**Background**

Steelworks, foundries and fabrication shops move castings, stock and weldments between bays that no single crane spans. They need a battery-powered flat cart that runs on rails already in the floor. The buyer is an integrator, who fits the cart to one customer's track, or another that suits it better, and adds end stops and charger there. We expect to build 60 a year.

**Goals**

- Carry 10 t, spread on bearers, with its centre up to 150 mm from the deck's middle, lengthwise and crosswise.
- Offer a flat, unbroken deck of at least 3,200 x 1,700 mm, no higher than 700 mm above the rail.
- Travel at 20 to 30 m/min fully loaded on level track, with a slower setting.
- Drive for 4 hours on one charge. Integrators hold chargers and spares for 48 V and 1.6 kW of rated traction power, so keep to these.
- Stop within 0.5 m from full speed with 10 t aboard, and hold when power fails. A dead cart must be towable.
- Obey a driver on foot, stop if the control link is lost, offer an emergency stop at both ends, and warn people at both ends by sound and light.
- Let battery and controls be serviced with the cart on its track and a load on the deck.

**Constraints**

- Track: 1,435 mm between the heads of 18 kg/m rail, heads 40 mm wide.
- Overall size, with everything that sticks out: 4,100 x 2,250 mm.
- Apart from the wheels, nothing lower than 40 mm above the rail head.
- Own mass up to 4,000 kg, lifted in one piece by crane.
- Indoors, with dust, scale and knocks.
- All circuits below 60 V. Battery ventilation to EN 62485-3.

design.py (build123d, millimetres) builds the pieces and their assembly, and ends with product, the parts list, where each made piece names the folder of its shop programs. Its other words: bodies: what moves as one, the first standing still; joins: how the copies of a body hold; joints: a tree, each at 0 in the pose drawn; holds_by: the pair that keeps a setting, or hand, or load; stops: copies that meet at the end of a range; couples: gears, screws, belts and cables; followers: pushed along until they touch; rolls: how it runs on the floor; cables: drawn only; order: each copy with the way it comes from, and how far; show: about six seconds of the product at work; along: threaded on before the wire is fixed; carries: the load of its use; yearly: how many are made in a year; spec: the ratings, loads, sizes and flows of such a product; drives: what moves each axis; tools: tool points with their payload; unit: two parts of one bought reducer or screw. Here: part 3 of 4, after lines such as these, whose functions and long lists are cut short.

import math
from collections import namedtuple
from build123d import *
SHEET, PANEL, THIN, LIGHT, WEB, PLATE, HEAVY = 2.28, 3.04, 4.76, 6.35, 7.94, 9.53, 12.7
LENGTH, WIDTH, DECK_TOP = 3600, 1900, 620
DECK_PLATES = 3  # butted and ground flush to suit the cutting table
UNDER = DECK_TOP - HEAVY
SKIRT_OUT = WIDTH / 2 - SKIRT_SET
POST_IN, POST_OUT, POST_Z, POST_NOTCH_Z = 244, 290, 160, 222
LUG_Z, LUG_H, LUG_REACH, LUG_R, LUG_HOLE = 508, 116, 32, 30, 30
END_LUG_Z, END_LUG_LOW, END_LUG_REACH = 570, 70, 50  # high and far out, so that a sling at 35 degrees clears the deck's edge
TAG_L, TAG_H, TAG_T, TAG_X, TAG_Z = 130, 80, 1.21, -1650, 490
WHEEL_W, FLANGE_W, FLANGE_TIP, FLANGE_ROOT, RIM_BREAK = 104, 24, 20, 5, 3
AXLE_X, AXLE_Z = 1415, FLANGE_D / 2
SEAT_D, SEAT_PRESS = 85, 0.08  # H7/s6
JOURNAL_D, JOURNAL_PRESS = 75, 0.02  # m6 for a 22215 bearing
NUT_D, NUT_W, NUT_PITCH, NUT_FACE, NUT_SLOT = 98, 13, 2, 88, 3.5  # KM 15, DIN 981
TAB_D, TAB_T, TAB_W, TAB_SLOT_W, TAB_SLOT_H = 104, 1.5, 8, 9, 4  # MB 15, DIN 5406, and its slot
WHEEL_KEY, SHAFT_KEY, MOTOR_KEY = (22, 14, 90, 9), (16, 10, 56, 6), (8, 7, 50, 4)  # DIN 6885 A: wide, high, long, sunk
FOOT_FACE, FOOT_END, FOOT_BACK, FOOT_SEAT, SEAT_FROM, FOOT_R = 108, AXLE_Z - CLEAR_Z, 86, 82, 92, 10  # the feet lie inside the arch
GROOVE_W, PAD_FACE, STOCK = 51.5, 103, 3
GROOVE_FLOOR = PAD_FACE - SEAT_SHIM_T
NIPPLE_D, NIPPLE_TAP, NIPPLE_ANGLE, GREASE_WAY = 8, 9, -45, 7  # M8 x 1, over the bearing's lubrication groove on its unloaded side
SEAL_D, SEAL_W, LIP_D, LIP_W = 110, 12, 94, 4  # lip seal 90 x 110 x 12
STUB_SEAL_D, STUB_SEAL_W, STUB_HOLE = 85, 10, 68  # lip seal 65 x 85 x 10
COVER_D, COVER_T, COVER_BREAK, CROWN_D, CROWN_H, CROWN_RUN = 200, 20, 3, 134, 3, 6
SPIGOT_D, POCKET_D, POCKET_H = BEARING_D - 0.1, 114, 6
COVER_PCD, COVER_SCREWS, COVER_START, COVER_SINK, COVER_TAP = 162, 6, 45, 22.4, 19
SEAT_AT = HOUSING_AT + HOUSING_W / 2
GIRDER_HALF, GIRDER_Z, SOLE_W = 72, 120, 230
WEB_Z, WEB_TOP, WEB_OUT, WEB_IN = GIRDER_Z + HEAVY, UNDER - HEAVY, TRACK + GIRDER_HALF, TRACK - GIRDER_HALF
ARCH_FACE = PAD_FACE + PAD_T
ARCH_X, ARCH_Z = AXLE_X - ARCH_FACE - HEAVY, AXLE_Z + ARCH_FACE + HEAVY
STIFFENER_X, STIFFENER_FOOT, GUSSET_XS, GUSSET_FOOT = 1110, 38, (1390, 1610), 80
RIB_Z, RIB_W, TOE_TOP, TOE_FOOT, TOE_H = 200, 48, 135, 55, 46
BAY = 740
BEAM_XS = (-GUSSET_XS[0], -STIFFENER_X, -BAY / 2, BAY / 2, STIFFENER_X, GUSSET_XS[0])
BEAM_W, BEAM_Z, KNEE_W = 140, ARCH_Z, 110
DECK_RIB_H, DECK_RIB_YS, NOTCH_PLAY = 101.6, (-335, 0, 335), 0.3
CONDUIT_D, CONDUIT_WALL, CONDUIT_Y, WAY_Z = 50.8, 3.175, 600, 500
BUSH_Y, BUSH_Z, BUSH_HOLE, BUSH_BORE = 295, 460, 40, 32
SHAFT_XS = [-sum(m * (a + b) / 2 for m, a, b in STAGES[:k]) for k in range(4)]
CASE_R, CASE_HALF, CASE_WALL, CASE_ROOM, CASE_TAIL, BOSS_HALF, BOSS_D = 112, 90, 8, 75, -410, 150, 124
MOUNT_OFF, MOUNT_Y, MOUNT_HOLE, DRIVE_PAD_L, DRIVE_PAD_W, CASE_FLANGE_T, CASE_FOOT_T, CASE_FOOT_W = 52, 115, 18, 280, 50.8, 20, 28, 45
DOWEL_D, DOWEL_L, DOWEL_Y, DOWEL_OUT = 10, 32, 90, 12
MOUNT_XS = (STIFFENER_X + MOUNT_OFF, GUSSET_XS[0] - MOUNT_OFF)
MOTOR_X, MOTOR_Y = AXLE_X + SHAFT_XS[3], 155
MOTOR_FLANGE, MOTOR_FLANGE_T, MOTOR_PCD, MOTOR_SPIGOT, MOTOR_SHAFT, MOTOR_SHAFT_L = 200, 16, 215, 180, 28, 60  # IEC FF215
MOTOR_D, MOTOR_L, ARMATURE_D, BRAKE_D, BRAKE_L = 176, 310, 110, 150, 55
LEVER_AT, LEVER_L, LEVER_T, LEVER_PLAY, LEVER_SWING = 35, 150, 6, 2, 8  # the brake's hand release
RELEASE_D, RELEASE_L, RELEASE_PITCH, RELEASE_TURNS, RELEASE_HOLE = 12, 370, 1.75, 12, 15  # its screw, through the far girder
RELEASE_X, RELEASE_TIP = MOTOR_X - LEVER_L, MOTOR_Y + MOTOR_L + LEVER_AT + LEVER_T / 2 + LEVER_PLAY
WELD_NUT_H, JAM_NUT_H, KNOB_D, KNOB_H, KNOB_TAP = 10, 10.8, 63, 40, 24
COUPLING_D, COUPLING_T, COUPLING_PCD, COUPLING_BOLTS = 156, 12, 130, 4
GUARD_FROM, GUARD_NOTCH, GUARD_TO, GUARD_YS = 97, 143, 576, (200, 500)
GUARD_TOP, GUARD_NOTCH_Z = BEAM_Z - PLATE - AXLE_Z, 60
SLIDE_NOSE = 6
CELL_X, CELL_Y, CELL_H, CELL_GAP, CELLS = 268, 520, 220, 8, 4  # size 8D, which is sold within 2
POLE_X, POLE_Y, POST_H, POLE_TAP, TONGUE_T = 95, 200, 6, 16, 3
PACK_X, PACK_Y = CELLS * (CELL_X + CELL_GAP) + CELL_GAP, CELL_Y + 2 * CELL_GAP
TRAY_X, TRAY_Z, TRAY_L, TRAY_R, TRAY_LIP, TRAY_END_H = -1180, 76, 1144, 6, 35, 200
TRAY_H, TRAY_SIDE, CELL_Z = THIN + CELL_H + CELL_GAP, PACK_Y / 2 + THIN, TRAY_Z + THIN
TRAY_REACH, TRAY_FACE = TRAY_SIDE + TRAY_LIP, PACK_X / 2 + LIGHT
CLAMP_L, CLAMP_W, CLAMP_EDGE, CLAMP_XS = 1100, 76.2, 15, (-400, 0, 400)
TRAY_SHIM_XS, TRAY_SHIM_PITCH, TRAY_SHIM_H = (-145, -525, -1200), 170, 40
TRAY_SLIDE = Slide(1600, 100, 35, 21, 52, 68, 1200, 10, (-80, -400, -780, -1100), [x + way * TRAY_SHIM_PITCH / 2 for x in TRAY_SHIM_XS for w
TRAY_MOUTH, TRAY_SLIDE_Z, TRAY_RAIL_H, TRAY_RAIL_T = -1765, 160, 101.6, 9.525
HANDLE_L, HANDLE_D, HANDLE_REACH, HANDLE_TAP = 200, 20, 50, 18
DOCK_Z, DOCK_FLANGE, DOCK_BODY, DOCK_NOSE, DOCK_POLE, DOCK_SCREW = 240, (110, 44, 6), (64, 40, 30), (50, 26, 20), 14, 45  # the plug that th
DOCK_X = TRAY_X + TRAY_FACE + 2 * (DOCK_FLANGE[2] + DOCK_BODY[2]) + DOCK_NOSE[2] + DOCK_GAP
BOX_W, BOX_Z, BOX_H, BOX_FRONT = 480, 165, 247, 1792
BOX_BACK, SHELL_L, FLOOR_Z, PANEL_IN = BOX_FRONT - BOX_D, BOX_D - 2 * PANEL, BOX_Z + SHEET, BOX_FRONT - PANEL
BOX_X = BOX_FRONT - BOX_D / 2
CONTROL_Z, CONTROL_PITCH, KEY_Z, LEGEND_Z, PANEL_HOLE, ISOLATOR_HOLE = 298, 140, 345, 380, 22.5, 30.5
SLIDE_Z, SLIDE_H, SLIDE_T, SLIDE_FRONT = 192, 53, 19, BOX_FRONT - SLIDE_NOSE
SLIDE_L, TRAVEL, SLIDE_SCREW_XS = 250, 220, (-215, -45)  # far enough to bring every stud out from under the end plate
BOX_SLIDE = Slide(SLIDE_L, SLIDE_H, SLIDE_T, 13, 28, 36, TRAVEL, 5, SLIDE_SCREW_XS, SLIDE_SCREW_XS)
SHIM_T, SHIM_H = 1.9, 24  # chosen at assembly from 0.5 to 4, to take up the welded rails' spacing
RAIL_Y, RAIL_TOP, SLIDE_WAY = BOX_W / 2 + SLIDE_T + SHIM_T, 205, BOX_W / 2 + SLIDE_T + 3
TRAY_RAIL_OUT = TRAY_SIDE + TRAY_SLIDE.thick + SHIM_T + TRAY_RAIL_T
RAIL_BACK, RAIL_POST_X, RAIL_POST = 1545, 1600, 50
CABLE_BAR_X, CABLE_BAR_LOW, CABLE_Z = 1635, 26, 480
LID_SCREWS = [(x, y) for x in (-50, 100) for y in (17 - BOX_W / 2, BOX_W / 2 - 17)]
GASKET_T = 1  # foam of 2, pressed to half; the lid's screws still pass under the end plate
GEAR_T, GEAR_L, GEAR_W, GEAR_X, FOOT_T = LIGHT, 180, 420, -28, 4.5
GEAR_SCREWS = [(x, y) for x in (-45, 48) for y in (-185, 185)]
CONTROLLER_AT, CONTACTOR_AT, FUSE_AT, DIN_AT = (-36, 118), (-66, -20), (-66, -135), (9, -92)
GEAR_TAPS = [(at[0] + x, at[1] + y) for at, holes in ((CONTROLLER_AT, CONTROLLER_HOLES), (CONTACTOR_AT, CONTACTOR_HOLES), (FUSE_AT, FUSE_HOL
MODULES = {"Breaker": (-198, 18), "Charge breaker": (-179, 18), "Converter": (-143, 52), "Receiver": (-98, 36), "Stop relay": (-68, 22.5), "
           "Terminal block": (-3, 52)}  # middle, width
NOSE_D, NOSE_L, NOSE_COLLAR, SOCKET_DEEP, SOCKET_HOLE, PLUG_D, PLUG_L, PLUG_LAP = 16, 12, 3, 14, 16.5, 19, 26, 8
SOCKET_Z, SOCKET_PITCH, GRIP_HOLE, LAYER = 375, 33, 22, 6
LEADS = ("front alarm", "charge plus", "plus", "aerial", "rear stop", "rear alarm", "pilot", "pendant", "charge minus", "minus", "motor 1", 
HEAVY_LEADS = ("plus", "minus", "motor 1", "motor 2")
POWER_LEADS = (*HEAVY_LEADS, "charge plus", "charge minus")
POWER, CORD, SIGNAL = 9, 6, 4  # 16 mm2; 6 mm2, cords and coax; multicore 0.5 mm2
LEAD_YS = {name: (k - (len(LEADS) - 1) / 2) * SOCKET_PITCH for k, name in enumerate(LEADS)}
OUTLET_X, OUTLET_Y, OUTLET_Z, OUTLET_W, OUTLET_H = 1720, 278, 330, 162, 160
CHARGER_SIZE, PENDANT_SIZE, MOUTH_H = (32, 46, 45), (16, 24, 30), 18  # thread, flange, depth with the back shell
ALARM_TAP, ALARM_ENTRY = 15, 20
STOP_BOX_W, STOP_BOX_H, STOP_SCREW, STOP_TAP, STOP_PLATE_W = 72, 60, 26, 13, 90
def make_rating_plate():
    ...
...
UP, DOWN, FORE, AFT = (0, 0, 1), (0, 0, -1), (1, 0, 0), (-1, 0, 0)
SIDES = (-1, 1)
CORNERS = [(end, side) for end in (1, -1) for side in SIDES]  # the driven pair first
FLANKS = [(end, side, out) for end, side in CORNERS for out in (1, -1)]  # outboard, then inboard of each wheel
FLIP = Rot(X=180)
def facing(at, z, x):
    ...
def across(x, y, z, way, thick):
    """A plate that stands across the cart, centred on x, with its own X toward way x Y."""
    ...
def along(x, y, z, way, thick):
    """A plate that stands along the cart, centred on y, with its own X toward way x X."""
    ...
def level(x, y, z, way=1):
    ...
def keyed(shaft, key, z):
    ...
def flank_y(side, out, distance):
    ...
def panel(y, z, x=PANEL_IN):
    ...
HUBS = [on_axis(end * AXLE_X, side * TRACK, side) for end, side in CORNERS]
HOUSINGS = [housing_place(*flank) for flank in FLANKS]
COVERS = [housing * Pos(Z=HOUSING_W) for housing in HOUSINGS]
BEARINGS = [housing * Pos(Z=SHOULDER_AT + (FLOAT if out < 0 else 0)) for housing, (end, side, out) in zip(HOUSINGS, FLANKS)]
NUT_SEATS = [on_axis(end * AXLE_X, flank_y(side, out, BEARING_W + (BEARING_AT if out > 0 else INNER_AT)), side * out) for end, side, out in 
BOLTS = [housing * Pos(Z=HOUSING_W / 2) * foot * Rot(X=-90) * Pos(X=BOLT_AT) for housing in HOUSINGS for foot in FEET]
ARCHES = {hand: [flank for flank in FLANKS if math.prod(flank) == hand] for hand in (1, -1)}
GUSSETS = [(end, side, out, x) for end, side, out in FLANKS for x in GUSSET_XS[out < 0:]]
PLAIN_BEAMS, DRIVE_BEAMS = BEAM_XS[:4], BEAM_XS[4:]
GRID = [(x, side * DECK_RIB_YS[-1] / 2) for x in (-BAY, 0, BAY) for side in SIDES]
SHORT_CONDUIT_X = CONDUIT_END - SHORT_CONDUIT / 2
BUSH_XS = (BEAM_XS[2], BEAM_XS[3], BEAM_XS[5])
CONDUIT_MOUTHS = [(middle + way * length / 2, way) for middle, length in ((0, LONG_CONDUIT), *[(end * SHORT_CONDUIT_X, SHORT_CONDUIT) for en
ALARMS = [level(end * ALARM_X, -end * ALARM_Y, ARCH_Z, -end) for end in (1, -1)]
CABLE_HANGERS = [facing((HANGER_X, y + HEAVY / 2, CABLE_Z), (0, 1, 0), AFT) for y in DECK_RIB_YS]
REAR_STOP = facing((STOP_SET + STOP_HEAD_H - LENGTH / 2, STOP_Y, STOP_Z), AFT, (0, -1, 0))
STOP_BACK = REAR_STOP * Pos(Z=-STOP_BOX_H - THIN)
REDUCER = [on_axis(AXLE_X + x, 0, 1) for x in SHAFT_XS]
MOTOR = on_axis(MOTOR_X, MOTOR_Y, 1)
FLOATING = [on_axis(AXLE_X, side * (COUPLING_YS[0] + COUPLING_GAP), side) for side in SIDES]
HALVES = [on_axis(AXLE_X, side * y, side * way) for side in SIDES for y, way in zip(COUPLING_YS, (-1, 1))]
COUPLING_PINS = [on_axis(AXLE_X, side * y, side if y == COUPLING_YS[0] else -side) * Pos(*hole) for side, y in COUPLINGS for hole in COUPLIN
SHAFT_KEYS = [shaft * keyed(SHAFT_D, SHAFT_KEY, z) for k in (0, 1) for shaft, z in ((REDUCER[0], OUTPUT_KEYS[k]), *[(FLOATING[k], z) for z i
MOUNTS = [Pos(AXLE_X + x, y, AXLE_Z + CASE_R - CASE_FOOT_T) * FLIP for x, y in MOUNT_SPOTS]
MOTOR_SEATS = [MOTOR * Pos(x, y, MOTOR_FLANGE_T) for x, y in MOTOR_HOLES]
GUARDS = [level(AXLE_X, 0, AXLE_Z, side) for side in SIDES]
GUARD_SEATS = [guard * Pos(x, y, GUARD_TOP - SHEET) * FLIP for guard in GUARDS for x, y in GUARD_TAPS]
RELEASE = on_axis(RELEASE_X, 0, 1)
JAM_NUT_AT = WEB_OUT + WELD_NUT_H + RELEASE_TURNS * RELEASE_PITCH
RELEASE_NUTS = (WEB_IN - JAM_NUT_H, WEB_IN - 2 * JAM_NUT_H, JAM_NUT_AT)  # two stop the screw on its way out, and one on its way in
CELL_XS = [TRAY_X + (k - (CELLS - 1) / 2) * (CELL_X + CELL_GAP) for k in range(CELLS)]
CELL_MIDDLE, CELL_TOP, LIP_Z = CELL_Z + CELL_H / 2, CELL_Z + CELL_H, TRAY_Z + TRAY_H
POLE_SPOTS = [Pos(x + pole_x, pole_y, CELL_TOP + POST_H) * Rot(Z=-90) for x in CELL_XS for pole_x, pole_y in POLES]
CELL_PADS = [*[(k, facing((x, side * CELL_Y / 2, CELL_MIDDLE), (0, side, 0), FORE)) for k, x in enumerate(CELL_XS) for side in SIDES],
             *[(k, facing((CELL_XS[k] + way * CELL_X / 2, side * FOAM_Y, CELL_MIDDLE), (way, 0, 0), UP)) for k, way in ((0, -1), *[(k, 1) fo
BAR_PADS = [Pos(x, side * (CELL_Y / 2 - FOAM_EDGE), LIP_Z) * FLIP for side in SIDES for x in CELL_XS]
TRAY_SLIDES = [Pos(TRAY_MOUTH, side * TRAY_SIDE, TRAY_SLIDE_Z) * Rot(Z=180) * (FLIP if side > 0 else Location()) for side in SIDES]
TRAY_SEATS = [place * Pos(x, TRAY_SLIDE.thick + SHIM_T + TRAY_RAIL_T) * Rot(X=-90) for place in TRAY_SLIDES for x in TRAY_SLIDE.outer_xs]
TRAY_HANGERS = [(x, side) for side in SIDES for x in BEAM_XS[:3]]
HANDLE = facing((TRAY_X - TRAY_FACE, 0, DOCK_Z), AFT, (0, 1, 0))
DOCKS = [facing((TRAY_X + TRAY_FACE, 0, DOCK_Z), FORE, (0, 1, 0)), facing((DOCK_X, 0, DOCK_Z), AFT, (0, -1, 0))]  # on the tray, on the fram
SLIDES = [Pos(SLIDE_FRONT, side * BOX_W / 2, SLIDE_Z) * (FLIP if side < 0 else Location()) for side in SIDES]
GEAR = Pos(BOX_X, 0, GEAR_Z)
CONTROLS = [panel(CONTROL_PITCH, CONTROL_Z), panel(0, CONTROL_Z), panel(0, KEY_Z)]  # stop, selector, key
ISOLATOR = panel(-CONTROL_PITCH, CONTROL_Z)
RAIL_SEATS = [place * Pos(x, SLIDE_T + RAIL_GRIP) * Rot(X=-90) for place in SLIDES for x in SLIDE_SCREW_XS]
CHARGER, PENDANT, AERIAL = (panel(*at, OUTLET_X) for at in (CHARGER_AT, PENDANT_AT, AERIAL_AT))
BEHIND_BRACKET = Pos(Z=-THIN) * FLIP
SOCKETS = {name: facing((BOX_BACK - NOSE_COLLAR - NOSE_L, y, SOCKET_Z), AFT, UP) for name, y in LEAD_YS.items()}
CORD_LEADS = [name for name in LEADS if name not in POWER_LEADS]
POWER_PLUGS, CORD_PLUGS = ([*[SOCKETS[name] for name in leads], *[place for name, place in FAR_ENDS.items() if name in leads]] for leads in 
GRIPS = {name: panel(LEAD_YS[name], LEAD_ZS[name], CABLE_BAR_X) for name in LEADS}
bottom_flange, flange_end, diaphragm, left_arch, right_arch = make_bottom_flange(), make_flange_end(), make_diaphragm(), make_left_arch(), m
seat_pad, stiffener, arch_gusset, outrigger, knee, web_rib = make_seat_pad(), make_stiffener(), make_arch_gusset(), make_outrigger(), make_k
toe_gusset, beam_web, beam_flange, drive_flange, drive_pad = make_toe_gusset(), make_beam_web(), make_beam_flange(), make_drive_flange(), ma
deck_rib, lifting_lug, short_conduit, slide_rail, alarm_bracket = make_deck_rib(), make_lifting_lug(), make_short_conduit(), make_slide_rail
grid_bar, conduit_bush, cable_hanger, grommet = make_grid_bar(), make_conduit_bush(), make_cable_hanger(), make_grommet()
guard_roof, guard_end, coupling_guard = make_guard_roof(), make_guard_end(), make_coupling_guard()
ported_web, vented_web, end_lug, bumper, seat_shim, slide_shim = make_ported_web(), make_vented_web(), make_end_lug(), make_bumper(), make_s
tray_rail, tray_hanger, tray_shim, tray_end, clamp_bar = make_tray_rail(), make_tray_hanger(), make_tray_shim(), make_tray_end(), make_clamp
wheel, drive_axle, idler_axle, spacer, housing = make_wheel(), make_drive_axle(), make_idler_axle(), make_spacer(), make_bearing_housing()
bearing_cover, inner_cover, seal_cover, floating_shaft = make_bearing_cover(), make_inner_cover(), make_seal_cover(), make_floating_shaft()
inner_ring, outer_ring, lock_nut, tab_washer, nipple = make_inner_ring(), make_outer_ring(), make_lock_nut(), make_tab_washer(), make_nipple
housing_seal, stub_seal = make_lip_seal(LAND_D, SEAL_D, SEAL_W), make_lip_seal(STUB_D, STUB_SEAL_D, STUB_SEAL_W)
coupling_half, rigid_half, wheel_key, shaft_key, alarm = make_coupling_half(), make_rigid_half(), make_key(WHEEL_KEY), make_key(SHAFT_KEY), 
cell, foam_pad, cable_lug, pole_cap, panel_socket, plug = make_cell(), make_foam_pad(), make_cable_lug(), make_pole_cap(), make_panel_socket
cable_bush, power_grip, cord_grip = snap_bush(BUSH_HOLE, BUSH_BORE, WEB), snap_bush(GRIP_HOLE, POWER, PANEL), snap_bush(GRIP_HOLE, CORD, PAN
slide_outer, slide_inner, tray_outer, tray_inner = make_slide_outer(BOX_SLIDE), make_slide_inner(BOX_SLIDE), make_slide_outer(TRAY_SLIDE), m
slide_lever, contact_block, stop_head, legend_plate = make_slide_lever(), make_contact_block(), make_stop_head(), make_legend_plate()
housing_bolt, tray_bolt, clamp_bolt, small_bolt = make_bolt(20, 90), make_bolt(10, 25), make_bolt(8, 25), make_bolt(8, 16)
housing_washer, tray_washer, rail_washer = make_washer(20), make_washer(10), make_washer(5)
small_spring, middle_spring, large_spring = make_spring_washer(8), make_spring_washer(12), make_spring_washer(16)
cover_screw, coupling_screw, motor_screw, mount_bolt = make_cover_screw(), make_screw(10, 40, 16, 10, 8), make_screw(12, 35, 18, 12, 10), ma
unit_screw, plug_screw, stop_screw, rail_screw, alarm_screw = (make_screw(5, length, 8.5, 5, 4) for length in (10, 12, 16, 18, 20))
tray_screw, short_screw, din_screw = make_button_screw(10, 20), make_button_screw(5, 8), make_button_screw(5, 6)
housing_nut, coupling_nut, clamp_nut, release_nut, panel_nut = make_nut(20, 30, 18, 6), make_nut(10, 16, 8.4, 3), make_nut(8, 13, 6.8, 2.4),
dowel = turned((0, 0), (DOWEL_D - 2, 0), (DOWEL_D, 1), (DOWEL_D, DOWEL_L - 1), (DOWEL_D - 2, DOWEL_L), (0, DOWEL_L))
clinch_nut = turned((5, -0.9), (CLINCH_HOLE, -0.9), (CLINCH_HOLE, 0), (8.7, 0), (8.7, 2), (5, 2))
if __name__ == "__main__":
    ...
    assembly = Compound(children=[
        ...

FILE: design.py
        *[level(end * AXLE_X, flank_y(side, out, SEAT_AT), AXLE_Z, end) * left_arch for end, side, out in ARCHES[1]],  # Left arch
        *[level(end * AXLE_X, flank_y(side, out, SEAT_AT), AXLE_Z, end) * right_arch for end, side, out in ARCHES[-1]],  # Right arch
        *[bolt * Pos(Z=PAD_FACE) * FLIP * seat_pad for bolt in BOLTS],  # Seat pad
        *[bolt * Pos(Z=GROOVE_FLOOR) * seat_shim for bolt in BOLTS],  # Seat shim
        *[along(end * ARCH_X, flank_y(side, out, GIRDER_HALF - WEB / 2), GIRDER_Z, end, WEB) * toe_gusset for end, side, out in FLANKS],  # Toe gusset
        *[across(end * STIFFENER_X, side * WEB_OUT, UNDER, side, PLATE) * stiffener for end, side in CORNERS],  # Stiffener
        *[across(end * STIFFENER_X, side * WEB_IN, WEB_Z, -side, PLATE) * knee for end, side in CORNERS],  # Knee
        *[Pos(end * (ARCH_X + STIFFENER_X + PLATE / 2) / 2, flank_y(side, out, GIRDER_HALF + RIB_W / 2), RIB_Z) * web_rib for end, side, out in FLANKS],  # Web rib
        *[across(end * x, flank_y(side, out, GIRDER_HALF), UNDER, side * out, PLATE) * arch_gusset for end, side, out, x in GUSSETS],  # Arch gusset
        *[across(end * BAY / 2, side * WEB_OUT, UNDER, side, PLATE) * outrigger for end, side in CORNERS],  # Outrigger
        *[across(x, 0, UNDER, 1, WEB) * vented_web for x in BEAM_XS[:2]],  # Vented web
        *[across(x, 0, UNDER, 1, WEB) * beam_web for x in BEAM_XS[2:]],  # Beam web
        *[Pos(x, 0, BEAM_Z) * beam_flange for x in PLAIN_BEAMS],  # Beam flange
        *[level(x, 0, BEAM_Z, way) * drive_flange for x, way in zip(DRIVE_BEAMS, (1, -1))],  # Drive flange
        *[facing((x, 0, AXLE_Z + CASE_R), DOWN, (0, 1, 0)) * drive_pad for x in MOUNT_XS],  # Drive pad
        *[Pos(0, y, UNDER) * deck_rib for y in DECK_RIB_YS],  # Deck rib
        *[across(x, y, UNDER, 1, HEAVY) * grid_bar for x, y in GRID],  # Grid bar
        *[across(STIFFENER_X, side * SKIRT_OUT, LUG_Z, side, HEAVY) * lifting_lug for side in SIDES],  # Lifting lug
        *[along(end * LENGTH / 2, y, END_LUG_Z, end, HEAVY) * end_lug for end in (-1, 1) for y in DECK_RIB_YS[::2]],  # End lug
        *[along(LENGTH / 2, side * (SLIDE_WAY + POST_OUT) / 2, POST_Z, 1, HEAVY) * bumper for side in SIDES],  # Bumper
        along(TAG_X, -SKIRT_OUT - TAG_T / 2, TAG_Z, 1, TAG_T) * make_rating_plate(),  # Rating plate-1
        Pos(0, CONDUIT_Y, WAY_Z) * make_long_conduit(),  # Long conduit-1
        *[Pos(end * SHORT_CONDUIT_X, CONDUIT_Y, WAY_Z) * short_conduit for end in (1, -1)],  # Short conduit
        *[facing((x, CONDUIT_Y, WAY_Z), (way, 0, 0), UP) * conduit_bush for x, way in CONDUIT_MOUTHS],  # Conduit bush
        *[across(x, BUSH_Y, BUSH_Z, 1, WEB) * cable_bush for x in BUSH_XS],  # Cable bush
        *[along(RAIL_BACK, side * (RAIL_Y + WEB / 2), POST_Z, 1, WEB) * slide_rail for side in SIDES],  # Slide rail
        panel(0, CABLE_Z, CABLE_BAR_X) * make_cable_bar(),  # Cable bar-1
        *[place * cable_hanger for place in CABLE_HANGERS],  # Cable hanger
        *[place * grommet for place in CABLE_HANGERS],  # Grommet
        *[place * Pos(Z=GUARD_TOP) * guard_roof for place in GUARDS],  # Guard roof
        *[place * along(0, GUARD_NOTCH + LIGHT / 2, 0, 1, LIGHT) * guard_end for place in GUARDS],  # Guard end
        *[place * alarm_bracket for place in ALARMS],  # Alarm bracket
        STOP_BACK * make_stop_bracket(),  # Stop bracket-1
        facing((OUTLET_X - THIN, OUTLET_Y, OUTLET_Z), FORE, DOWN) * make_outlet_bracket(),  # Outlet bracket-1
        facing((DOCK_X, 0, BEAM_Z), FORE, (0, -1, 0)) * make_dock_bracket(),  # Dock bracket-1
        *[across(x, side * TRAY_RAIL_OUT, BEAM_Z, side, PLATE) * tray_hanger for x, side in TRAY_HANGERS],  # Tray hanger
        *[along(TRAY_MOUTH, side * (TRAY_RAIL_OUT - TRAY_RAIL_T / 2), TRAY_SLIDE_Z, 1, TRAY_RAIL_T) * tray_rail for side in SIDES],  # Tray rail
        *[hub * wheel for hub in HUBS],  # Wheel
        *[hub * drive_axle for hub in HUBS[:2]],  # Drive axle
        *[hub * idler_axle for hub in HUBS[2:]],  # Idler axle
        *[hub * keyed(SEAT_D, WHEEL_KEY, 0) * wheel_key for hub in HUBS],  # Wheel key
        *[hub * Pos(Z=WHEEL_W / 2) * spacer for hub in HUBS],  # Spacer
        *[place * housing for place in HOUSINGS],  # Bearing housing
        *[place * Pos(Z=LIP_W + SEAL_W) * FLIP * housing_seal for place in HOUSINGS],  # Housing seal
        *[place * NIPPLE * nipple for place in HOUSINGS],  # Grease nipple
        *[place * inner_ring for place in BEARINGS],  # Bearing inner ring
        *[place * outer_ring for place in BEARINGS],  # Bearing outer ring
        *[place * tab_washer for place in NUT_SEATS],  # Tab washer
        *[place * Pos(Z=TAB_T) * lock_nut for place in NUT_SEATS],  # Lock nut
        *[place * bearing_cover for place in COVERS[::2]],  # Bearing cover
        *[place * seal_cover for place in COVERS[1:4:2]],  # Seal cover
        *[place * inner_cover for place in COVERS[5::2]],  # Inner cover
        *[place * Pos(Z=POCKET_H + STUB_SEAL_W) * FLIP * stub_seal for place in COVERS[1:4:2]],  # Stub seal
        *[place * Pos(x, y, COVER_T) * cover_screw for place in COVERS for x, y in COVER_HOLES],  # Cover screw
        *[bolt * Pos(Z=ARCH_FACE + HEAVY) * housing_washer for bolt in BOLTS],  # Housing washer
        *[bolt * Pos(Z=FOOT_SEAT) * FLIP * Rot(Z=30) * housing_bolt for bolt in BOLTS],  # Housing bolt
        *[bolt * Pos(Z=ARCH_FACE + HEAVY + WASHERS[20][1]) * housing_nut for bolt in BOLTS],  # Housing nut
        Pos(AXLE_X, 0, AXLE_Z) * make_reducer_case(),  # Reducer case-1
        REDUCER[0] * make_reducer_output(),  # Reducer output-1
        REDUCER[1] * make_layshaft(1),  # Reducer third shaft-1
        REDUCER[2] * make_layshaft(2),  # Reducer second shaft-1
        REDUCER[3] * make_reducer_input(),  # Reducer input-1
        MOTOR * make_motor_stator(),  # Motor stator-1
        MOTOR * make_motor_rotor(),  # Motor rotor-1
        MOTOR * keyed(MOTOR_SHAFT, MOTOR_KEY, MOTOR_KEY_AT) * make_key(MOTOR_KEY),  # Motor key-1
        MOTOR * Pos(Z=MOTOR_L) * make_brake_body(),  # Brake body-1
        MOTOR * Pos(Z=MOTOR_L + 1) * make_brake_disc(),  # Brake disc-1
        MOTOR * Pos(Z=MOTOR_L + LEVER_AT) * make_brake_lever(),  # Brake lever-1
        RELEASE * Pos(Z=WEB_OUT) * make_nut(RELEASE_D, 19, WELD_NUT_H),  # Weld nut-1
        RELEASE * Pos(Z=RELEASE_TIP + RELEASE_L) * stepped((RELEASE_D, -RELEASE_L, 0)),  # Release screw-1
        *[RELEASE * Pos(Z=y) * release_nut for y in RELEASE_NUTS],  # Release nut
        RELEASE * Pos(Z=JAM_NUT_AT + JAM_NUT_H) * make_star_knob(),  # Release knob-1
        *[place * middle_spring for place in MOTOR_SEATS],  # Motor lock washer
        *[place * Pos(Z=SPRINGS[12][1]) * motor_screw for place in MOTOR_SEATS],  # Motor screw
        *[Pos(AXLE_X + x, y, AXLE_Z + CASE_R - DOWEL_OUT) * dowel for x, y in DOWEL_SPOTS],  # Dowel
        *[place * large_spring for place in MOUNTS],  # Mount lock washer
        *[place * Pos(Z=SPRINGS[16][1]) * mount_bolt for place in MOUNTS],  # Mount bolt
        *[place * floating_shaft for place in FLOATING],  # Floating shaft
        *[place * coupling_half for place in HALVES],  # Coupling half
        *[place * FLIP * rigid_half for place in HALVES],  # Rigid half
        *[place * shaft_key for place in SHAFT_KEYS],  # Shaft key
        *[place * Pos(Z=COUPLING_T) * coupling_screw for place in COUPLING_PINS],  # Coupling screw
        *[place * FLIP * Pos(Z=COUPLING_T) * coupling_nut for place in COUPLING_PINS],  # Coupling nut
        *[place * coupling_guard for place in GUARDS],  # Coupling guard
        *[place * small_spring for place in GUARD_SEATS],  # Guard lock washer
        *[place * Pos(Z=SPRINGS[8][1]) * small_bolt for place in GUARD_SEATS],  # Guard bolt
        Pos(TRAY_X, 0, TRAY_Z) * make_battery_tray(),  # Battery tray-1
        *[across(TRAY_X + way * (PACK_X + LIGHT) / 2, 0, CELL_Z, way, LIGHT) * tray_end for way in (-1, 1)],  # Tray end
        *[Pos(x, 0, CELL_Z) * cell for x in CELL_XS],  # Cell
        *[place * foam_pad for place in (*[pad for k, pad in CELL_PADS], *BAR_PADS)],  # Foam pad
        *[level(TRAY_X, side * (TRAY_REACH - CLAMP_W / 2), LIP_Z, side) * clamp_bar for side in SIDES],  # Clamp bar
        *[Pos(TRAY_X + x, y, LIP_Z + LIGHT) * clamp_bolt for x, y in LIP_HOLES],  # Clamp bolt
        *[Pos(TRAY_X + x, y, LIP_Z - THIN) * FLIP * clamp_nut for x, y in LIP_HOLES],  # Clamp nut
        POLE_SPOTS[0] * make_pole_fuse(),  # Pole fuse-1
        *[place * cable_lug for place in POLE_SPOTS[1:]],  # Cable lug
        *[place * Pos(Z=TONGUE_T) * small_spring for place in POLE_SPOTS],  # Pole lock washer
        *[place * Pos(Z=TONGUE_T + SPRINGS[8][1]) * small_bolt for place in POLE_SPOTS],  # Pole screw
        *[place * pole_cap for place in POLE_SPOTS],  # Pole cap
        DOCKS[0] * make_tray_plug(),  # Tray plug-1
        DOCKS[1] * make_harness_plug(),  # Harness plug-1
        *[place * Pos(side * DOCK_SCREW, 0, DOCK_FLANGE[2]) * plug_screw for place in DOCKS for side in SIDES],  # Plug screw
        HANDLE * make_handle(),  # Handle-1
        *[HANDLE * Pos(x, 0, -LIGHT) * FLIP * tray_screw for x, z in HANDLE_HOLES],  # Handle screw
        *[place * tray_outer for place in TRAY_SLIDES],  # Tray slide outer
        *[place * tray_inner for place in TRAY_SLIDES],  # Tray slide inner
        TRAY_SLIDES[0] * Pos(X=SLIDE_NOSE) * slide_lever,  # Tray slide lever-1
        *[place * Pos(x, -THIN) * Rot(X=90) * tray_screw for place in TRAY_SLIDES for x in TRAY_SLIDE.inner_xs],  # Tray screw
        *[place * Pos(x, TRAY_SLIDE.thick) * Rot(X=-90) * tray_shim for place in TRAY_SLIDES for x in TRAY_SHIM_XS],  # Tray shim
        *[place * tray_washer for place in TRAY_SEATS],  # Tray washer
        *[place * Pos(Z=WASHERS[10][1]) * tray_bolt for place in TRAY_SEATS],  # Tray bolt
        Pos(BOX_X, 0, BOX_Z) * make_box_shell(),  # Box shell-1
        panel(0, BOX_Z) * make_box_front(),  # Box front-1
        panel(0, BOX_Z, BOX_BACK) * make_box_back(),  # Box back-1
        Pos(BOX_X, 0, BOX_Z + BOX_H) * make_lid_gasket(),  # Lid gasket-1
        Pos(BOX_X, 0, BOX_Z + BOX_H + GASKET_T) * make_box_lid(),  # Box lid-1
        *[Pos(BOX_X + x, y, BOX_Z + BOX_H - SHEET) * FLIP * clinch_nut for x, y in LID_SCREWS],  # Clinch nut
        *[Pos(BOX_X + x, y, BOX_Z + BOX_H + GASKET_T + SHEET) * short_screw for x, y in LID_SCREWS],  # Lid screw
        *[place * slide_outer for place in SLIDES],  # Slide outer
        *[place * slide_inner for place in SLIDES],  # Slide inner
        SLIDES[0] * Pos(X=SLIDE_NOSE) * slide_lever,  # Slide lever-1
        *[place * Pos(x, -SHEET) * Rot(X=90) * short_screw for place in SLIDES for x in SLIDE_SCREW_XS],  # Slide screw
        *[place * Pos(sum(SLIDE_SCREW_XS) / 2, SLIDE_T + y) * Rot(X=-90) * slide_shim for y in (0, SHIM_T + WEB) for place in SLIDES],  # Slide shim
        *[place * rail_washer for place in RAIL_SEATS],  # Rail washer
        *[place * Pos(Z=WASHERS[5][1]) * rail_screw for place in RAIL_SEATS],  # Rail screw
        Pos(BOX_X, 0, FLOOR_Z) * make_mounting_plate(),  # Mounting plate-1
        *[Pos(BOX_X + x, y, BOX_Z) * FLIP * short_screw for x, y in GEAR_SCREWS],  # Floor screw

        GEAR * Pos(*CONTROLLER_AT) * make_controller(),  # Controller-1
        GEAR * Pos(*CONTACTOR_AT) * make_contactor(),  # Contactor-1
        GEAR * Pos(*FUSE_AT) * make_main_fuse(),  # Main fuse-1
        GEAR * Pos(*DIN_AT) * make_din_rail(),  # DIN rail-1
        *[GEAR * Pos(x, y, FOOT_T) * unit_screw for x, y in GEAR_TAPS[:-2]],  # Unit screw
        *[GEAR * Pos(x, y, 1) * din_screw for x, y in GEAR_TAPS[-2:]],  # DIN screw
        GEAR * Pos(DIN_AT[0], MODULES["Breaker"][0]) * make_module("Breaker"),  # Breaker-1
        GEAR * Pos(DIN_AT[0], MODULES["Charge breaker"][0]) * make_module("Charge breaker"),  # Charge breaker-1
        GEAR * Pos(DIN_AT[0], MODULES["Converter"][0]) * make_module("Converter"),  # Converter-1
        GEAR * Pos(DIN_AT[0], MODULES["Receiver"][0]) * make_module("Receiver"),  # Receiver-1
        GEAR * Pos(DIN_AT[0], MODULES["Stop relay"][0]) * make_module("Stop relay"),  # Stop relay-1
        GEAR * Pos(DIN_AT[0], MODULES["Relay board"][0]) * make_module("Relay board"),  # Relay board-1
        GEAR * Pos(DIN_AT[0], MODULES["Terminal block"][0]) * make_module("Terminal block"),  # Terminal block-1
        ISOLATOR * make_isolator(),  # Isolator-1
        ISOLATOR * Pos(Z=PANEL) * make_isolator_nut(),  # Isolator nut-1
        ISOLATOR * make_isolator_knob(),  # Isolator knob-1
        *[place * contact_block for place in CONTROLS],  # Contact block
        REAR_STOP * make_stop_box(),  # Stop box-1
        *[STOP_BACK * Pos(x, y) * FLIP * stop_screw for x, y in STOP_HOLES],  # Stop screw
        *[place * stop_head for place in (CONTROLS[0] * Pos(Z=PANEL), REAR_STOP)],  # Stop button
        CONTROLS[1] * Pos(Z=PANEL) * make_selector_head(),  # Selector-1
        CONTROLS[2] * Pos(Z=PANEL) * make_key_head(),  # Key switch-1
        *[panel(k * CONTROL_PITCH, LEGEND_Z, BOX_FRONT) * legend_plate for k in (-1, 0, 1)],  # Legend plate
        *[SOCKETS[name] * panel_socket for name in POWER_LEADS],  # Power socket
        *[SOCKETS[name] * panel_socket for name in CORD_LEADS],  # Cord socket
        *[place * plug for place in POWER_PLUGS],  # Power plug
        *[place * plug for place in CORD_PLUGS],  # Cord plug
        *[place * power_grip for name, place in GRIPS.items() if name in HEAVY_LEADS],  # Power grip
        *[place * cord_grip for name, place in GRIPS.items() if name not in HEAVY_LEADS],  # Cord grip
        CHARGER * make_socket(*CHARGER_SIZE),  # Charging socket-1
        CHARGER * Pos(Z=MOUTH_H) * make_socket_cap(CHARGER_SIZE[0]),  # Charging cap-1
        CHARGER * BEHIND_BRACKET * make_nut(32, 38, 6),  # Socket nut-1
        PENDANT * make_socket(*PENDANT_SIZE),  # Pendant socket-1
        PENDANT * Pos(Z=MOUTH_H) * make_socket_cap(PENDANT_SIZE[0]),  # Pendant cap-1
        AERIAL * make_aerial(),  # Aerial-1
        *[place * panel_nut for place in (*[panel(y, SOCKET_Z, BOX_BACK + PANEL) for y in LEAD_YS.values()], PENDANT * BEHIND_BRACKET, AERIAL * BEHIND_BRACKET)],  # Panel nut
        *[place * alarm for place in ALARMS],  # Alarm
        *[place * Pos(x, y, WEB) * alarm_screw for place in ALARMS for x, y in ALARM_HOLES],  # Alarm screw
    ])


# ---------------------------------------------------------------- pieces, joins and order of assembly

def n(name, k=0):
    return f"{name}-{k + 1}"


def some(name, *counts):
    return [n(name, k) for k in range(*counts)]


def made(material, finish, *names, **more):
    return {name: {"folder": name.lower().replace(" ", "_"), "material": material, "finish": finish, **more} for name in names}


def bought(name, finish, grams, material="steel", threads=()):
    return {"bought": name, "finish": finish, "material": material, "grams": grams, **({"threads": list(threads)} if threads else {})}


def thread(d, pitch, start, end, male=False):
    return {"male": male, "d": d, "pitch": pitch, "from": list(start), "to": list(end)}


def axial(d, pitch, start, end, male=False):
    return [thread(d, pitch, (0, 0, start), (0, 0, end), male)]


def nose_threads(*places):
    return [thread(NOSE_D, 1, place.position, (place * Pos(Z=-NOSE_L)).position, True) for place in places]


def slide_parts(name, rating, size, pitch, outer_grams, inner_grams):
    return {f"{name} outer": bought(rating, "zinc steel", outer_grams, threads=[thread(size.screw, pitch, (x, size.thick, 0), (x, size.core + 0.1, 0)) for x in size.outer_xs]),
            f"{name} inner": bought(rating, "zinc steel", inner_grams, threads=[thread(size.screw, pitch, (x, 0, 0), (x, size.core, 0)) for x in size.inner_xs]),
            f"{name} lever": bought(rating, "#2596c8 plastic", 10, "PA6")}


YELLOW, BLUE, GREY, MOTOR_BLUE, RED = "#e9ac10 paint", "#1b6f96 paint", "#c9cbc8 paint", "#2a5f9e paint", "#c4203c plastic"
STEEL = "mild steel S235"
BEARING = "spherical roller bearing 22215, 75 x 130 x 31, with lubrication groove W33"
GEARBOX = "three-stage helical reducer 71:1, 1800 N m, double output shaft"
BRAKE_MOTOR = "DC traction motor 48 V 1.6 kW 1500 rpm with winding thermostat, and 16 N m spring brake with hand release and release switch"
PANEL_THREADS = nose_threads(Location()) + axial(NOSE_D, 1.5, -NOSE_L - NOSE_COLLAR, -NOSE_L - NOSE_COLLAR - SOCKET_DEEP, True)

PIECES = {
    **made(STEEL, YELLOW, "Deck plate", "Skirt", "Front plate", "Rear plate", "Top flange", "Girder web", "Web end", "Bottom flange", "Flange end", "Diaphragm", "Left arch", "Right arch",
           "Seat pad", "Toe gusset", "Stiffener", "Knee", "Web rib", "Arch gusset", "Outrigger", "Beam web", "Beam flange", "Drive flange", "Drive pad", "Deck rib", "Lifting lug",
           "Long conduit", "Short conduit", "Grid bar", "Slide rail", "Cable bar", "Cable hanger", "Guard roof", "Guard end", "Alarm bracket", "Stop bracket",
           "Ported web", "Vented web", "End lug", "Bumper", "Tray rail", "Tray hanger", "Dock bracket", "Outlet bracket"),
    **made("aluminium 5052-H32", "#4a3a3a paint", "Rating plate"),
    **made("alloy steel 42CrMo4", "#55564f paint", "Wheel", inside="#8e1c10 paint"),  # its casting grade, ZG42CrMo
    **made("alloy steel 42CrMo4", "steel", "Drive axle", "Idler axle"),
    **made("steel C45", "blackened steel", "Spacer", "Floating shaft"),
    **made("ductile iron", YELLOW, "Bearing housing"),
    **made("cast iron", BLUE, "Bearing cover", "Seal cover", "Inner cover"),
    **made(STEEL, "black paint", "Battery tray", "Tray end", "Clamp bar"),
    **made("steel DC01", "black paint", "Coupling guard"),
    **made("steel DC01", "zinc steel", "Slide shim", "Tray shim", "Seat shim"),
    **made("steel DC01", GREY, "Box shell", "Box lid"),
    **made(STEEL, GREY, "Box front", "Box back"),
    **made("aluminium 5052-H32", "aluminium", "Mounting plate"),
    "Bearing inner ring": bought(BEARING, "steel", 1100),
    "Bearing outer ring": bought(BEARING, "steel", 600),
    "Housing seal": bought("shaft seal DIN 3760 A 90 x 110 x 12 NBR", "black rubber", 55, "rubber NBR"),
    "Stub seal": bought("shaft seal DIN 3760 A 65 x 85 x 10 NBR", "black rubber", 35, "rubber NBR"),
    "Lock nut": bought("bearing lock nut DIN 981 KM 15, M75 x 2", "steel", 330, threads=axial(JOURNAL_D, NUT_PITCH, 0, NUT_W)),
    "Tab washer": bought("tab washer DIN 5406 MB 15", "steel", 36),
    "Grease nipple": bought("grease nipple DIN 71412 A M8 x 1", "zinc steel", 4, threads=axial(NIPPLE_D, 1, 0, -6, True)),
    "Wheel key": bought("parallel key DIN 6885 A 22 x 14 x 90", "steel", 205),
    "Shaft key": bought("parallel key DIN 6885 A 16 x 10 x 56", "steel", 66),
    "Motor key": bought("parallel key DIN 6885 A 8 x 7 x 50", "steel", 21),
    "Coupling half": bought("flexible half of a half-gear coupling, bore 55, 1600 N m", "blackened steel", 3700),
    "Rigid half": bought("rigid half of a half-gear coupling, bore 55, 1600 N m", "blackened steel", 3400),
    "Reducer case": bought(GEARBOX, MOTOR_BLUE, 52000, "cast iron", [thread(12, 1.75, (SHAFT_XS[3] + x, MOTOR_Y, z), (SHAFT_XS[3] + x, MOTOR_Y - CASE_FLANGE_T, z)) for x, z in MOTOR_HOLES]),
    "Reducer output": bought(GEARBOX, "steel", 21000),
    "Reducer third shaft": bought(GEARBOX, "steel", 9500),
    "Reducer second shaft": bought(GEARBOX, "steel", 5600),
    "Reducer input": bought(GEARBOX, "steel", 1300),
    "Motor stator": bought(BRAKE_MOTOR, MOTOR_BLUE, 29000, threads=nose_threads(*MOTOR_SOCKETS)),
    "Motor rotor": bought(BRAKE_MOTOR, "copper", 13000),
    "Brake body": bought(BRAKE_MOTOR, "black paint", 5000),
    "Brake disc": bought(BRAKE_MOTOR, "steel", 500),
    "Brake lever": bought(BRAKE_MOTOR, "zinc steel", 300),
    "Weld nut": bought("hexagon weld nut DIN 929 M12", YELLOW, 14, threads=axial(RELEASE_D, RELEASE_PITCH, 0, WELD_NUT_H)),
    "Release knob": bought("star knob DIN 6336 63 mm M12", "black plastic", 70, "PA6", axial(RELEASE_D, RELEASE_PITCH, 0, KNOB_TAP)),
    "Cell": bought("sealed lead-acid battery 12 V 250 Ah, 520 x 268 x 220, with lifting bails on top", "dark grey plastic", 72000, "ABS",
                   [thread(8, 1.25, (x, y, CELL_H + POST_H), (x, y, CELL_H + POST_H - POLE_TAP)) for x, y in POLES]),
    "Foam pad": bought("self-adhesive EPDM foam strip 25 x 12, 160 long", "black rubber", 7, "foam"),
    "Lid gasket": bought("self-adhesive EPDM foam gasket 252 x 475 x 2, cut to shape", "black rubber", 11, "foam"),
    "Cable lug": bought("tubular cable lug 16 mm2 M8", "tin", 12, "copper"),
    "Pole cap": bought("insulating boot for an M8 battery pole", "black rubber", 8, "rubber EPDM"),
    "Pole fuse": bought("battery terminal fuse 150 A 58 V in its covered holder", "black plastic", 120, "PBT"),
    "Tray plug": bought("blind-mate battery connector 2-pole 120 A, touch-proof, fixed half", "blue plastic", 160, "PC"),
    "Harness plug": bought("blind-mate battery connector 2-pole 120 A, touch-proof, floating half", "blue plastic", 180, "PC"),
    "Handle": bought("bow handle 200 x 20, tapped M10", "black paint", 230, "aluminium", [thread(10, 1.5, (x, 0, 0), (x, 0, HANDLE_TAP)) for x, z in HANDLE_HOLES]),
    "Grommet": bought("oval grommet 80 x 34 for 3 mm plate", "black rubber", 6, "rubber EPDM"),
    **{name: bought(f"spring lock washer DIN 127 B M{d}", "zinc steel", grams) for name, d, grams in (
        ("Pole lock washer", 8, 2), ("Guard lock washer", 8, 2), ("Motor lock washer", 12, 4), ("Mount lock washer", 16, 9))},
    **{name: bought(f"split strain relief bushing 22 for {d} mm cable", "black plastic", 3, "PA6") for name, d in (("Power grip", POWER), ("Cord grip", CORD))},
    "Cable bush": bought("snap bushing 40 x 32 for 8 mm plate", "black plastic", 4, "PA6"),
    "Conduit bush": bought("push-in end bush for 2 inch conduit", "black plastic", 7, "HDPE"),
    # Both pairs of slides are three-fold; the middle member is not drawn
    **slide_parts("Slide", "locking drawer slide 53 x 19 x 250, 220 travel, 60 kg", BOX_SLIDE, 0.8, 600, 500),
    **slide_parts("Tray slide", "locking heavy-duty telescopic slide 100 x 35 x 1600, 1200 travel, 500 kg a pair", TRAY_SLIDE, 1.5, 14000, 12000),
    "Controller": bought("four-quadrant DC motor controller 48 V 200 A, set to 100 A, with precharge, overload cutback, brake and contactor outputs", "black plastic", 1700, "aluminium"),
    "Contactor": bought("DC line contactor 125 A, coil 48 V", "black plastic", 450, "PBT"),
    "Main fuse": bought("fuse ANL 100 A 80 V in its holder", "black plastic", 150, "PBT"),
    "DIN rail": bought("top-hat rail EN 60715 35 x 7.5", "zinc steel", 85),
    "Breaker": bought("DC circuit breaker 6 A 60 V, rail mount", "white plastic", 110, "PA6"),
    "Charge breaker": bought("DC circuit breaker 40 A 60 V, rail mount", "white plastic", 110, "PA6"),
    "Converter": bought("DC/DC converter 48 V to 24 V 60 W, rail mount", "dark grey plastic", 220, "PC"),
    "Receiver": bought("radio remote control receiver 24 V 3 W with two stop relays, rail mount", "orange plastic", 200, "PC"),
    "Stop relay": bought("two-channel emergency stop relay 24 V 2 W with monitored reset, 3 contacts of 6 A, rail mount", "yellow plastic", 190, "PA6"),
    "Relay board": bought("relay module 24 V, 4 contacts of 6 A, rail mount", "green plastic", 160, "PA6"),
    "Terminal block": bought("double-deck terminal strip 20 x 2.5 mm2 24 A, rail mount", "grey plastic", 130, "PA6"),
    "Isolator": bought("battery disconnect switch 80 V 250 A", "black plastic", 550, "PBT", axial(30, 1.5, 0, 12, True) + axial(10, 1.5, 14, 40, True)),
    "Isolator nut": bought("panel ring nut M30 x 1.5", "black plastic", 8, "PA6", axial(30, 1.5, 0, 9)),
    "Isolator knob": bought("mushroom knob 64 mm M10", RED, 50, "PA6", axial(10, 1.5, 14, 41)),
    "Contact block": bought("switch contact block 22 mm with collar, two contacts 60 V 6 A", "black plastic", 35, "PA6", axial(22, 1, 0, 1 - BARREL_L)),
    "Stop box": bought("emergency stop enclosure IP65 with two break contacts 60 V 6 A and M16 socket", "yellow plastic", 190, "PC",
                       axial(22, 1, 0, -BARREL_L) + nose_threads(STOP_SOCKET) + [thread(5, 0.8, (x, y, -STOP_BOX_H), (x, y, STOP_TAP - STOP_BOX_H)) for x, y in STOP_HOLES]),
    "Stop button": bought("emergency stop button head 22 mm, twist release", RED, 30, "PA6", axial(22, 1, 0, -BARREL_L, True)),
    "Selector": bought("selector head 22 mm, slow and fast", "black plastic", 20, "PA6", axial(22, 1, 0, -BARREL_L, True)),
    "Key switch": bought("key lock head 22 mm, off, on and sprung reset, with key", "chrome", 45, "zinc", axial(22, 1, 0, -BARREL_L, True)),
    "Legend plate": bought("self-adhesive legend plate 44 x 16", "#c9b99a plastic", 1, "ABS"),
    "Charging socket": bought("touch-proof charging socket 2-pole 60 V 40 A with pilot contacts, M32", "black plastic", 90, "PA6", axial(32, 1.5, 0, -20, True) + axial(36, 1.5, MOUTH_H, 6, True)),
    "Charging cap": bought("sealing cap M36 x 1.5 on a lanyard", "black plastic", 10, "PA6", axial(36, 1.5, 0, -8)),
    "Pendant cap": bought("sealing cap M20 x 1.5 on a lanyard", "black plastic", 4, "PA6", axial(20, 1.5, 0, -8)),
    "Socket nut": bought("lock nut M32 x 1.5", "black plastic", 5, "PA6", axial(32, 1.5, 0, 6)),
    "Pendant socket": bought("pendant socket M16, 10-pole 5 A", "nickel", 25, "zinc", axial(16, 1.5, 0, -12, True) + axial(20, 1.5, MOUTH_H, 6, True)),
    "Aerial": bought("puck antenna 433 MHz, M16 stud", "black plastic", 45, "ASA", axial(16, 1.5, 0, -12, True)),
    "Panel nut": bought("lock nut M16 x 1.5", "black plastic", 2, "PA6", axial(16, 1.5, 0, 5)),
    "Power socket": bought("coded touch-proof panel socket M16, single-pole 60 V 120 A", "black plastic", 25, "PA6", PANEL_THREADS),
    "Cord socket": bought("coded panel socket M16, 10-pole 60 V 5 A or coaxial", "black plastic", 15, "PA6", PANEL_THREADS),
    "Power plug": bought("coded touch-proof cable plug M16, single-pole 60 V 120 A", "black plastic", 25, "PA6", axial(NOSE_D, 1, 0, -PLUG_LAP)),
    "Cord plug": bought("coded cable plug M16, 10-pole 60 V 5 A or coaxial", "black plastic", 15, "PA6", axial(NOSE_D, 1, 0, -PLUG_LAP)),
    "Alarm": bought("sound and light alarm 24 V 10 W 110 dB, with M16 socket", RED, 350, "PC",
                    nose_threads(ALARM_SOCKET) + [thread(5, 0.8, (x, y, 0), (x, y, -ALARM_TAP)) for x, y in ALARM_HOLES]),
    # The cover screws, and the screws of the slides, the handle and the mounting plate, go in with thread locker; those of plugs, stop box and alarms have a nylon patch.
    "Cover screw": {"bought": "ISO10642 M10x35", "finish": BLUE},
    **{name: {"bought": size, "finish": "blackened steel"} for name, size in {"Housing bolt": "ISO4017 M20x90", "Housing washer": "ISO7089 M20", "Housing nut": "ISO7040 M20"}.items()},
    **{name: {"bought": size} for name, size in {
        "Motor screw": "ISO4762 M12x35", "Mount bolt": "ISO4762 M16x55", "Dowel": f"ISO2338 {DOWEL_D}x{DOWEL_L}", "Coupling screw": "ISO4762 M10x40", "Coupling nut": "ISO7040 M10",
        "Release screw": f"ROD M{RELEASE_D}x{RELEASE_L}", "Release nut": "ISO4032 M12", "Clamp bolt": "ISO4017 M8x25", "Clamp nut": "ISO7040 M8", "Pole screw": "ISO4017 M8x16",
        "Tray washer": "ISO7089 M10", "Tray bolt": "ISO4017 M10x25", "Tray screw": "ISO7380 M10x20", "Handle screw": "ISO7380 M10x20", "Clinch nut": "CLINCH M5",
        "Lid screw": "ISO7380 M5x8", "Slide screw": "ISO7380 M5x8", "Floor screw": "ISO7380 M5x8", "DIN screw": "ISO7380 M5x6", "Unit screw": "ISO4762 M5x10",
        "Rail screw": "ISO4762 M5x18", "Rail washer": "ISO7089 M5", "Alarm screw": "ISO4762 M5x20", "Plug screw": "ISO4762 M5x12", "Stop screw": "ISO4762 M5x16",
        "Guard bolt": "ISO4017 M8x16"}.items()},
}

JOINS, ORDER = [], []


def join(kind, copy, *others):
    JOINS.extend([copy, other, kind] for other in others)


def put(copies, way=None, travel=None, **more):
    step = {"put": [copies] if isinstance(copies, str) else list(copies), **more}
    return {**step, "from": list(way), "travel": travel} if way else step


def group(name, *steps):
    ORDER.append({"group": name, "steps": list(steps)})


def toward(place, way=1):
    return tuple(round(way * v, 6) for v in Plane(place).z_dir)


def deck_at(x):
    return n("Deck plate", int((x + LENGTH / 2) // (LENGTH / DECK_PLATES)))


def arch(flank):
    hand = math.prod(flank)
    return n("Left arch" if hand > 0 else "Right arch", ARCHES[hand].index(flank))


def web(side, out):
    return n("Girder web" if side < 0 else "Ported web", int(out < 0))


def webs_at(x, side, out):
    """The web plates that a cross member at x meets: at a splice there are two."""
    end = n("Web end", FLANKS.index((1 if x > 0 else -1, side, out)))
    return [web(side, out)] * (abs(x) <= STIFFENER_X) + [end] * (abs(x) >= STIFFENER_X)


DECK, RIBS, BEAMS = some("Deck plate", DECK_PLATES), some("Deck rib", 3), some("Vented web", 2) + some("Beam web", 4)
BEAM_FLANGES = some("Beam flange", 4) + some("Drive flange", 2)
END_PLATES = {1: "Front plate-1", -1: "Rear plate-1"}

# The girders are CO2-welded upside down, on their top flanges.
# A diaphragm is welded all along the first web, and to the second only as deep as the torch reaches
for s, side in enumerate(SIDES):
    top, sole, walls = n("Top flange", s), n("Bottom flange", s), some("Diaphragm", 6 * s, 6 * s + 6)
    own = [(k, flank) for k, flank in enumerate(FLANKS) if flank[1] == side]
    join("weld", top, *walls, *DECK, *END_PLATES.values())
    for out in (1, -1):
        join("weld", web(side, out), top, sole, *walls)
    for k, flank in own:
        fork = n("Flange end", k // 2)
        join("weld", n("Web end", k), web(side, flank[2]), top, fork, arch(flank), END_PLATES[flank[0]])
        join("weld", arch(flank), fork, n("Seat pad", 2 * k), n("Seat pad", 2 * k + 1), END_PLATES[flank[0]])
        join("weld", n("Toe gusset", k), fork, arch(flank))
    join("weld", sole, n("Flange end", s), n("Flange end", s + 2))
    group(f"girder {s + 1}", put(top), put(walls, DOWN, 500),
          *[put(web(side, out), (0, side * out, 0), 100) for out in (1, -1)],
          put([n("Web end", k) for k, flank in own], DOWN, 500), put(sole, DOWN, 50), put([n("Flange end", s), n("Flange end", s + 2)], DOWN, 50),
          *[put([arch(flank) for k, flank in own if flank[0] == end], (end, 0, -1), 500) for end in (1, -1)],
          put([n("Toe gusset", k) for k, flank in own], DOWN, 80))

# The frame grows on the deck, which lies face down. Beads, and the bevels of the deck's butt seams, are not drawn
# The pads are milled loose. They are welded last, bolted to a jig that stands for the four wheel sets and the reducer; shims take up what the cooling leaves.
# Holes that must match are drilled in place, through the pads or the jig, with a magnetic drill.
join("weld", DECK[1], DECK[0], DECK[2])
for rib in RIBS:
    join("weld", rib, *DECK, *END_PLATES.values())
for x, beam, flange in zip(BEAM_XS, BEAMS, BEAM_FLANGES):
    join("weld", beam, deck_at(x), flange, *RIBS)
    for side in SIDES:
        join("weld", beam, *webs_at(x, side, -1))
        join("weld", flange, *webs_at(x, side, -1))
for k in (0, 1):
    join("weld", n("Drive pad", k), n("Drive flange", k))
    join("weld", n("Skirt", k), *DECK, *END_PLATES.values())
    join("weld", n("Slide rail", k), DECK[2], END_PLATES[1])
    join("weld", n("Lifting lug", k), n("Skirt", k))
    join("weld", END_PLATES[-1], n("End lug", k), n("Tray rail", k))
    join("weld", END_PLATES[1], n("End lug", k + 2), n("Bumper", k))
    join("weld", n("Guard roof", k), "Drive flange-2", n("Guard end", k))
for k, (x, y) in enumerate(GRID):
    join("weld", n("Grid bar", k), deck_at(x), *RIBS[k % 2:k % 2 + 2])
join("weld", "Cable bar-1", RIBS[1], *some("Slide rail", 2))
for k, (x, side) in enumerate(TRAY_HANGERS):
    join("weld", n("Tray hanger", k), BEAM_FLANGES[BEAM_XS.index(x)], n("Tray rail", SIDES.index(side)))
for k, rib in enumerate(RIBS):
    join("weld", n("Cable hanger", k), rib)
    join("snap", n("Grommet", k), n("Cable hanger", k))
join("weld", "Long conduit-1", *BEAMS[2:4])
join("weld", "Short conduit-1", *BEAMS[4:])
join("weld", "Short conduit-2", *BEAMS[:2])
join("weld", END_PLATES[1], DECK[2], "Outlet bracket-1")
join("weld", DECK[0], END_PLATES[-1], "Stop bracket-1")
join("weld", "Dock bracket-1", BEAM_FLANGES[2])
join("weld", "Weld nut-1", web(1, 1))
join("press", "Drive pad-2", *some("Dowel", 2))
GRIP_COPIES = some("Power grip", len(HEAVY_LEADS)) + some("Cord grip", len(LEADS) - len(HEAVY_LEADS))
join("snap", "Cable bar-1", *GRIP_COPIES)
for k, (end, side) in enumerate(CORNERS):
    skirt_copy, sole, x = n("Skirt", k % 2), n("Bottom flange", k % 2), end * STIFFENER_X
    join("weld", n("Stiffener", k), *webs_at(x, side, 1), sole, DECK[1 + end], skirt_copy, n("Web rib", 2 * k))
    join("weld", n("Knee", k), *webs_at(x, side, -1), sole, BEAM_FLANGES[BEAM_XS.index(x)], n("Web rib", 2 * k + 1))
    join("weld", n("Outrigger", k), web(side, 1), DECK[1], skirt_copy)
for k, flank in enumerate(FLANKS):
    join("weld", n("Web rib", k), n("Web end", k), arch(flank))
for k, (end, side, out, x) in enumerate(GUSSETS):
    join("weld", n("Arch gusset", k), *webs_at(end * x, side, out), arch((end, side, out)), DECK[1 + end], *[n("Skirt", SIDES.index(side))] * (out > 0))
for k, end in enumerate((1, -1)):
    join("weld", n("Alarm bracket", k), arch((end, -end, -1)))
join("glue", "Rating plate-1", "Skirt-1")
for k, x in enumerate(BUSH_XS):
    join("snap", n("Cable bush", k), BEAMS[BEAM_XS.index(x)])
for k, tube in enumerate(("Long conduit-1", *some("Short conduit", 2))):
    join("press", tube, *some("Conduit bush", 2 * k, 2 * k + 2))
group("frame", put(DECK[1]), put(DECK[::2], DOWN, 50), put(RIBS, DOWN, 150), put(some("Grid bar", len(GRID)), DOWN, 150), put(BEAMS, DOWN, 300), put(BEAM_FLANGES, DOWN, 50),
      put(some("Guard roof", 2), DOWN, 50), put(some("Guard end", 2), DOWN, 50), put([*some("Cable hanger", len(RIBS)), "Stop bracket-1"], DOWN, 250),
      put("Long conduit-1", FORE, 2700), put("Short conduit-1", FORE, 900), put("Short conduit-2", AFT, 900),
      *[put(f"@girder {s + 1}", (0, side, 0), 400) for s, side in enumerate(SIDES)],
      *[step for side in SIDES for step in (
          put([n(name, k) for name in ("Stiffener", "Outrigger") for k, corner in enumerate(CORNERS) if corner[1] == side], (0, side, 0), 200),
          put([n("Knee", k) for k, corner in enumerate(CORNERS) if corner[1] == side], (0, -side, 0), 150),
          *[put([n("Web rib", k) for k, flank in enumerate(FLANKS) if flank[1:] == (side, out)], (0, side * out, 0), 150) for out in (1, -1)],
          *[put([n("Arch gusset", k) for k, gusset in enumerate(GUSSETS) if gusset[1:3] == (side, out)], (0, side * out, 0), 150) for out in (1, -1)])],
      put("Alarm bracket-1", (0, 1, 0), 100), put("Alarm bracket-2", (0, -1, 0), 100), put(END_PLATES[1], FORE, 50), put(END_PLATES[-1], AFT, 50),
      put(some("Slide rail", 2), DOWN, 550), put("Cable bar-1", DOWN, 450), put("Outlet bracket-1", DOWN, 300), put(some("End lug", 2), AFT, 100), put(some("End lug", 2, 4) + some("Bumper", 2), FORE, 100), put("Weld nut-1", (0, 1, 0), 50),
      put([*some("Tray hanger", len(TRAY_HANGERS)), "Dock bracket-1"], DOWN, 250), put(some("Tray rail", 2), DOWN, 150),
      *[put(n("Skirt", s), (0, side, 0), 50) for s, side in enumerate(SIDES)],
      *[put(n("Lifting lug", s), (0, side, 0), 80) for s, side in enumerate(SIDES)], put(some("Drive pad", 2), DOWN, 250),
      *[put([n("Seat pad", k) for k, bolt in enumerate(BOLTS) if toward(bolt, -1) == way], path=[[40 * v for v in way], [0, 0, -300]]) for way in (FORE, AFT, DOWN)])

# Wheel sets. Each housing's seal lies with its lip outward, so that old grease leaves past it.
AXLES = some("Drive axle", 2) + some("Idler axle", 2)
LIDS = [name for k in range(4) for name in (n("Bearing cover", k), n("Seal cover", k) if k < 2 else n("Inner cover", k - 2))]
for k, (end, side) in enumerate(CORNERS):
    outward, inward = (0, side, 0), (0, -side, 0)
    steps = [put(AXLES[k]), put(n("Wheel key", k), UP, 30), put(n("Wheel", k), outward, 200), put(n("Spacer", k), outward, 100)]
    join("press", AXLES[k], n("Wheel", k))
    if k < 2:
        join("press", n("Stub seal", k), n("Seal cover", k))
        group(f"seal cover {k + 1}", put(n("Seal cover", k)), put(n("Stub seal", k), outward, 50))
    for f, way in ((2 * k, outward), (2 * k + 1, inward)):
        join("press", n("Housing seal", f), n("Bearing housing", f))
        join("press", n("Bearing inner ring", f), AXLES[k])
        group(f"housing {f + 1}", put(n("Bearing housing", f)), put(n("Housing seal", f), way, 80), put(n("Grease nipple", f), toward(HOUSINGS[f] * NIPPLE), 20))
        steps += [put(f"@housing {f + 1}", way, 220), put([n("Bearing inner ring", f), n("Bearing outer ring", f)], way, 200),
                  put(n("Tab washer", f), way, 180), put(n("Lock nut", f), way, 180),
                  put(f"@seal cover {k + 1}" if LIDS[f].startswith("Seal") else LIDS[f], way, 180), put(some("Cover screw", COVER_SCREWS * f, COVER_SCREWS * (f + 1)), way, 50)]
    if k < 2:
        join("press", n("Coupling half", 2 * k + 1), AXLES[k])
        steps += [put(n("Shaft key", 4 * k + 3), UP, 20), put(n("Coupling half", 2 * k + 1), inward, 90)]
    group(f"wheel set {k + 1}", *steps)

# Motor, reducer and floating shafts
REDUCER_PARTS = ["Reducer case-1", "Reducer output-1", "Reducer third shaft-1", "Reducer second shaft-1", "Reducer input-1"]
group("motor", put(["Motor stator-1", "Motor rotor-1", "Brake body-1", "Brake disc-1", "Brake lever-1"]), put("Motor key-1", UP, 20))
group("drive", put(REDUCER_PARTS), put("@motor", (0, 1, 0), 90), put(some("Motor lock washer", 4), (0, 1, 0), 50), put(some("Motor screw", 4), (0, 1, 0), 50),
      put(["Shaft key-1", "Shaft key-5"], UP, 20),
      *[put(n("Coupling half", 2 * s), (0, side, 0), 90) for s, side in enumerate(SIDES)])
for s, side in enumerate(SIDES):
    join("press", "Reducer output-1", n("Coupling half", 2 * s))  # all coupling hubs are warmed and shrunk on
    join("press", n("Floating shaft", s), *some("Rigid half", 2 * s, 2 * s + 2))
    group(f"floating shaft {s + 1}", put(n("Floating shaft", s)), put(some("Shaft key", 4 * s + 1, 4 * s + 3), UP, 20),
          put(n("Rigid half", 2 * s), (0, -side, 0), 90), put(n("Rigid half", 2 * s + 1), (0, side, 0), 90))

# Battery
join("weld", "Battery tray-1", *some("Tray end", 2))
for k in range(CELLS):
    pads = [(n("Foam pad", p), toward(place)) for p, (cell_k, place) in enumerate(CELL_PADS) if cell_k == k]
    join("glue", n("Cell", k), *[pad for pad, way in pads])
    group(f"battery block {k + 1}", put(n("Cell", k)), *[put(pad, way, 20) for pad, way in pads])
for s in range(2):
    pads = some("Foam pad", len(CELL_PADS) + CELLS * s, len(CELL_PADS) + CELLS * (s + 1))
    join("glue", n("Clamp bar", s), *pads)
    group(f"battery clamp {s + 1}", put(n("Clamp bar", s)), put(pads, DOWN, 20))
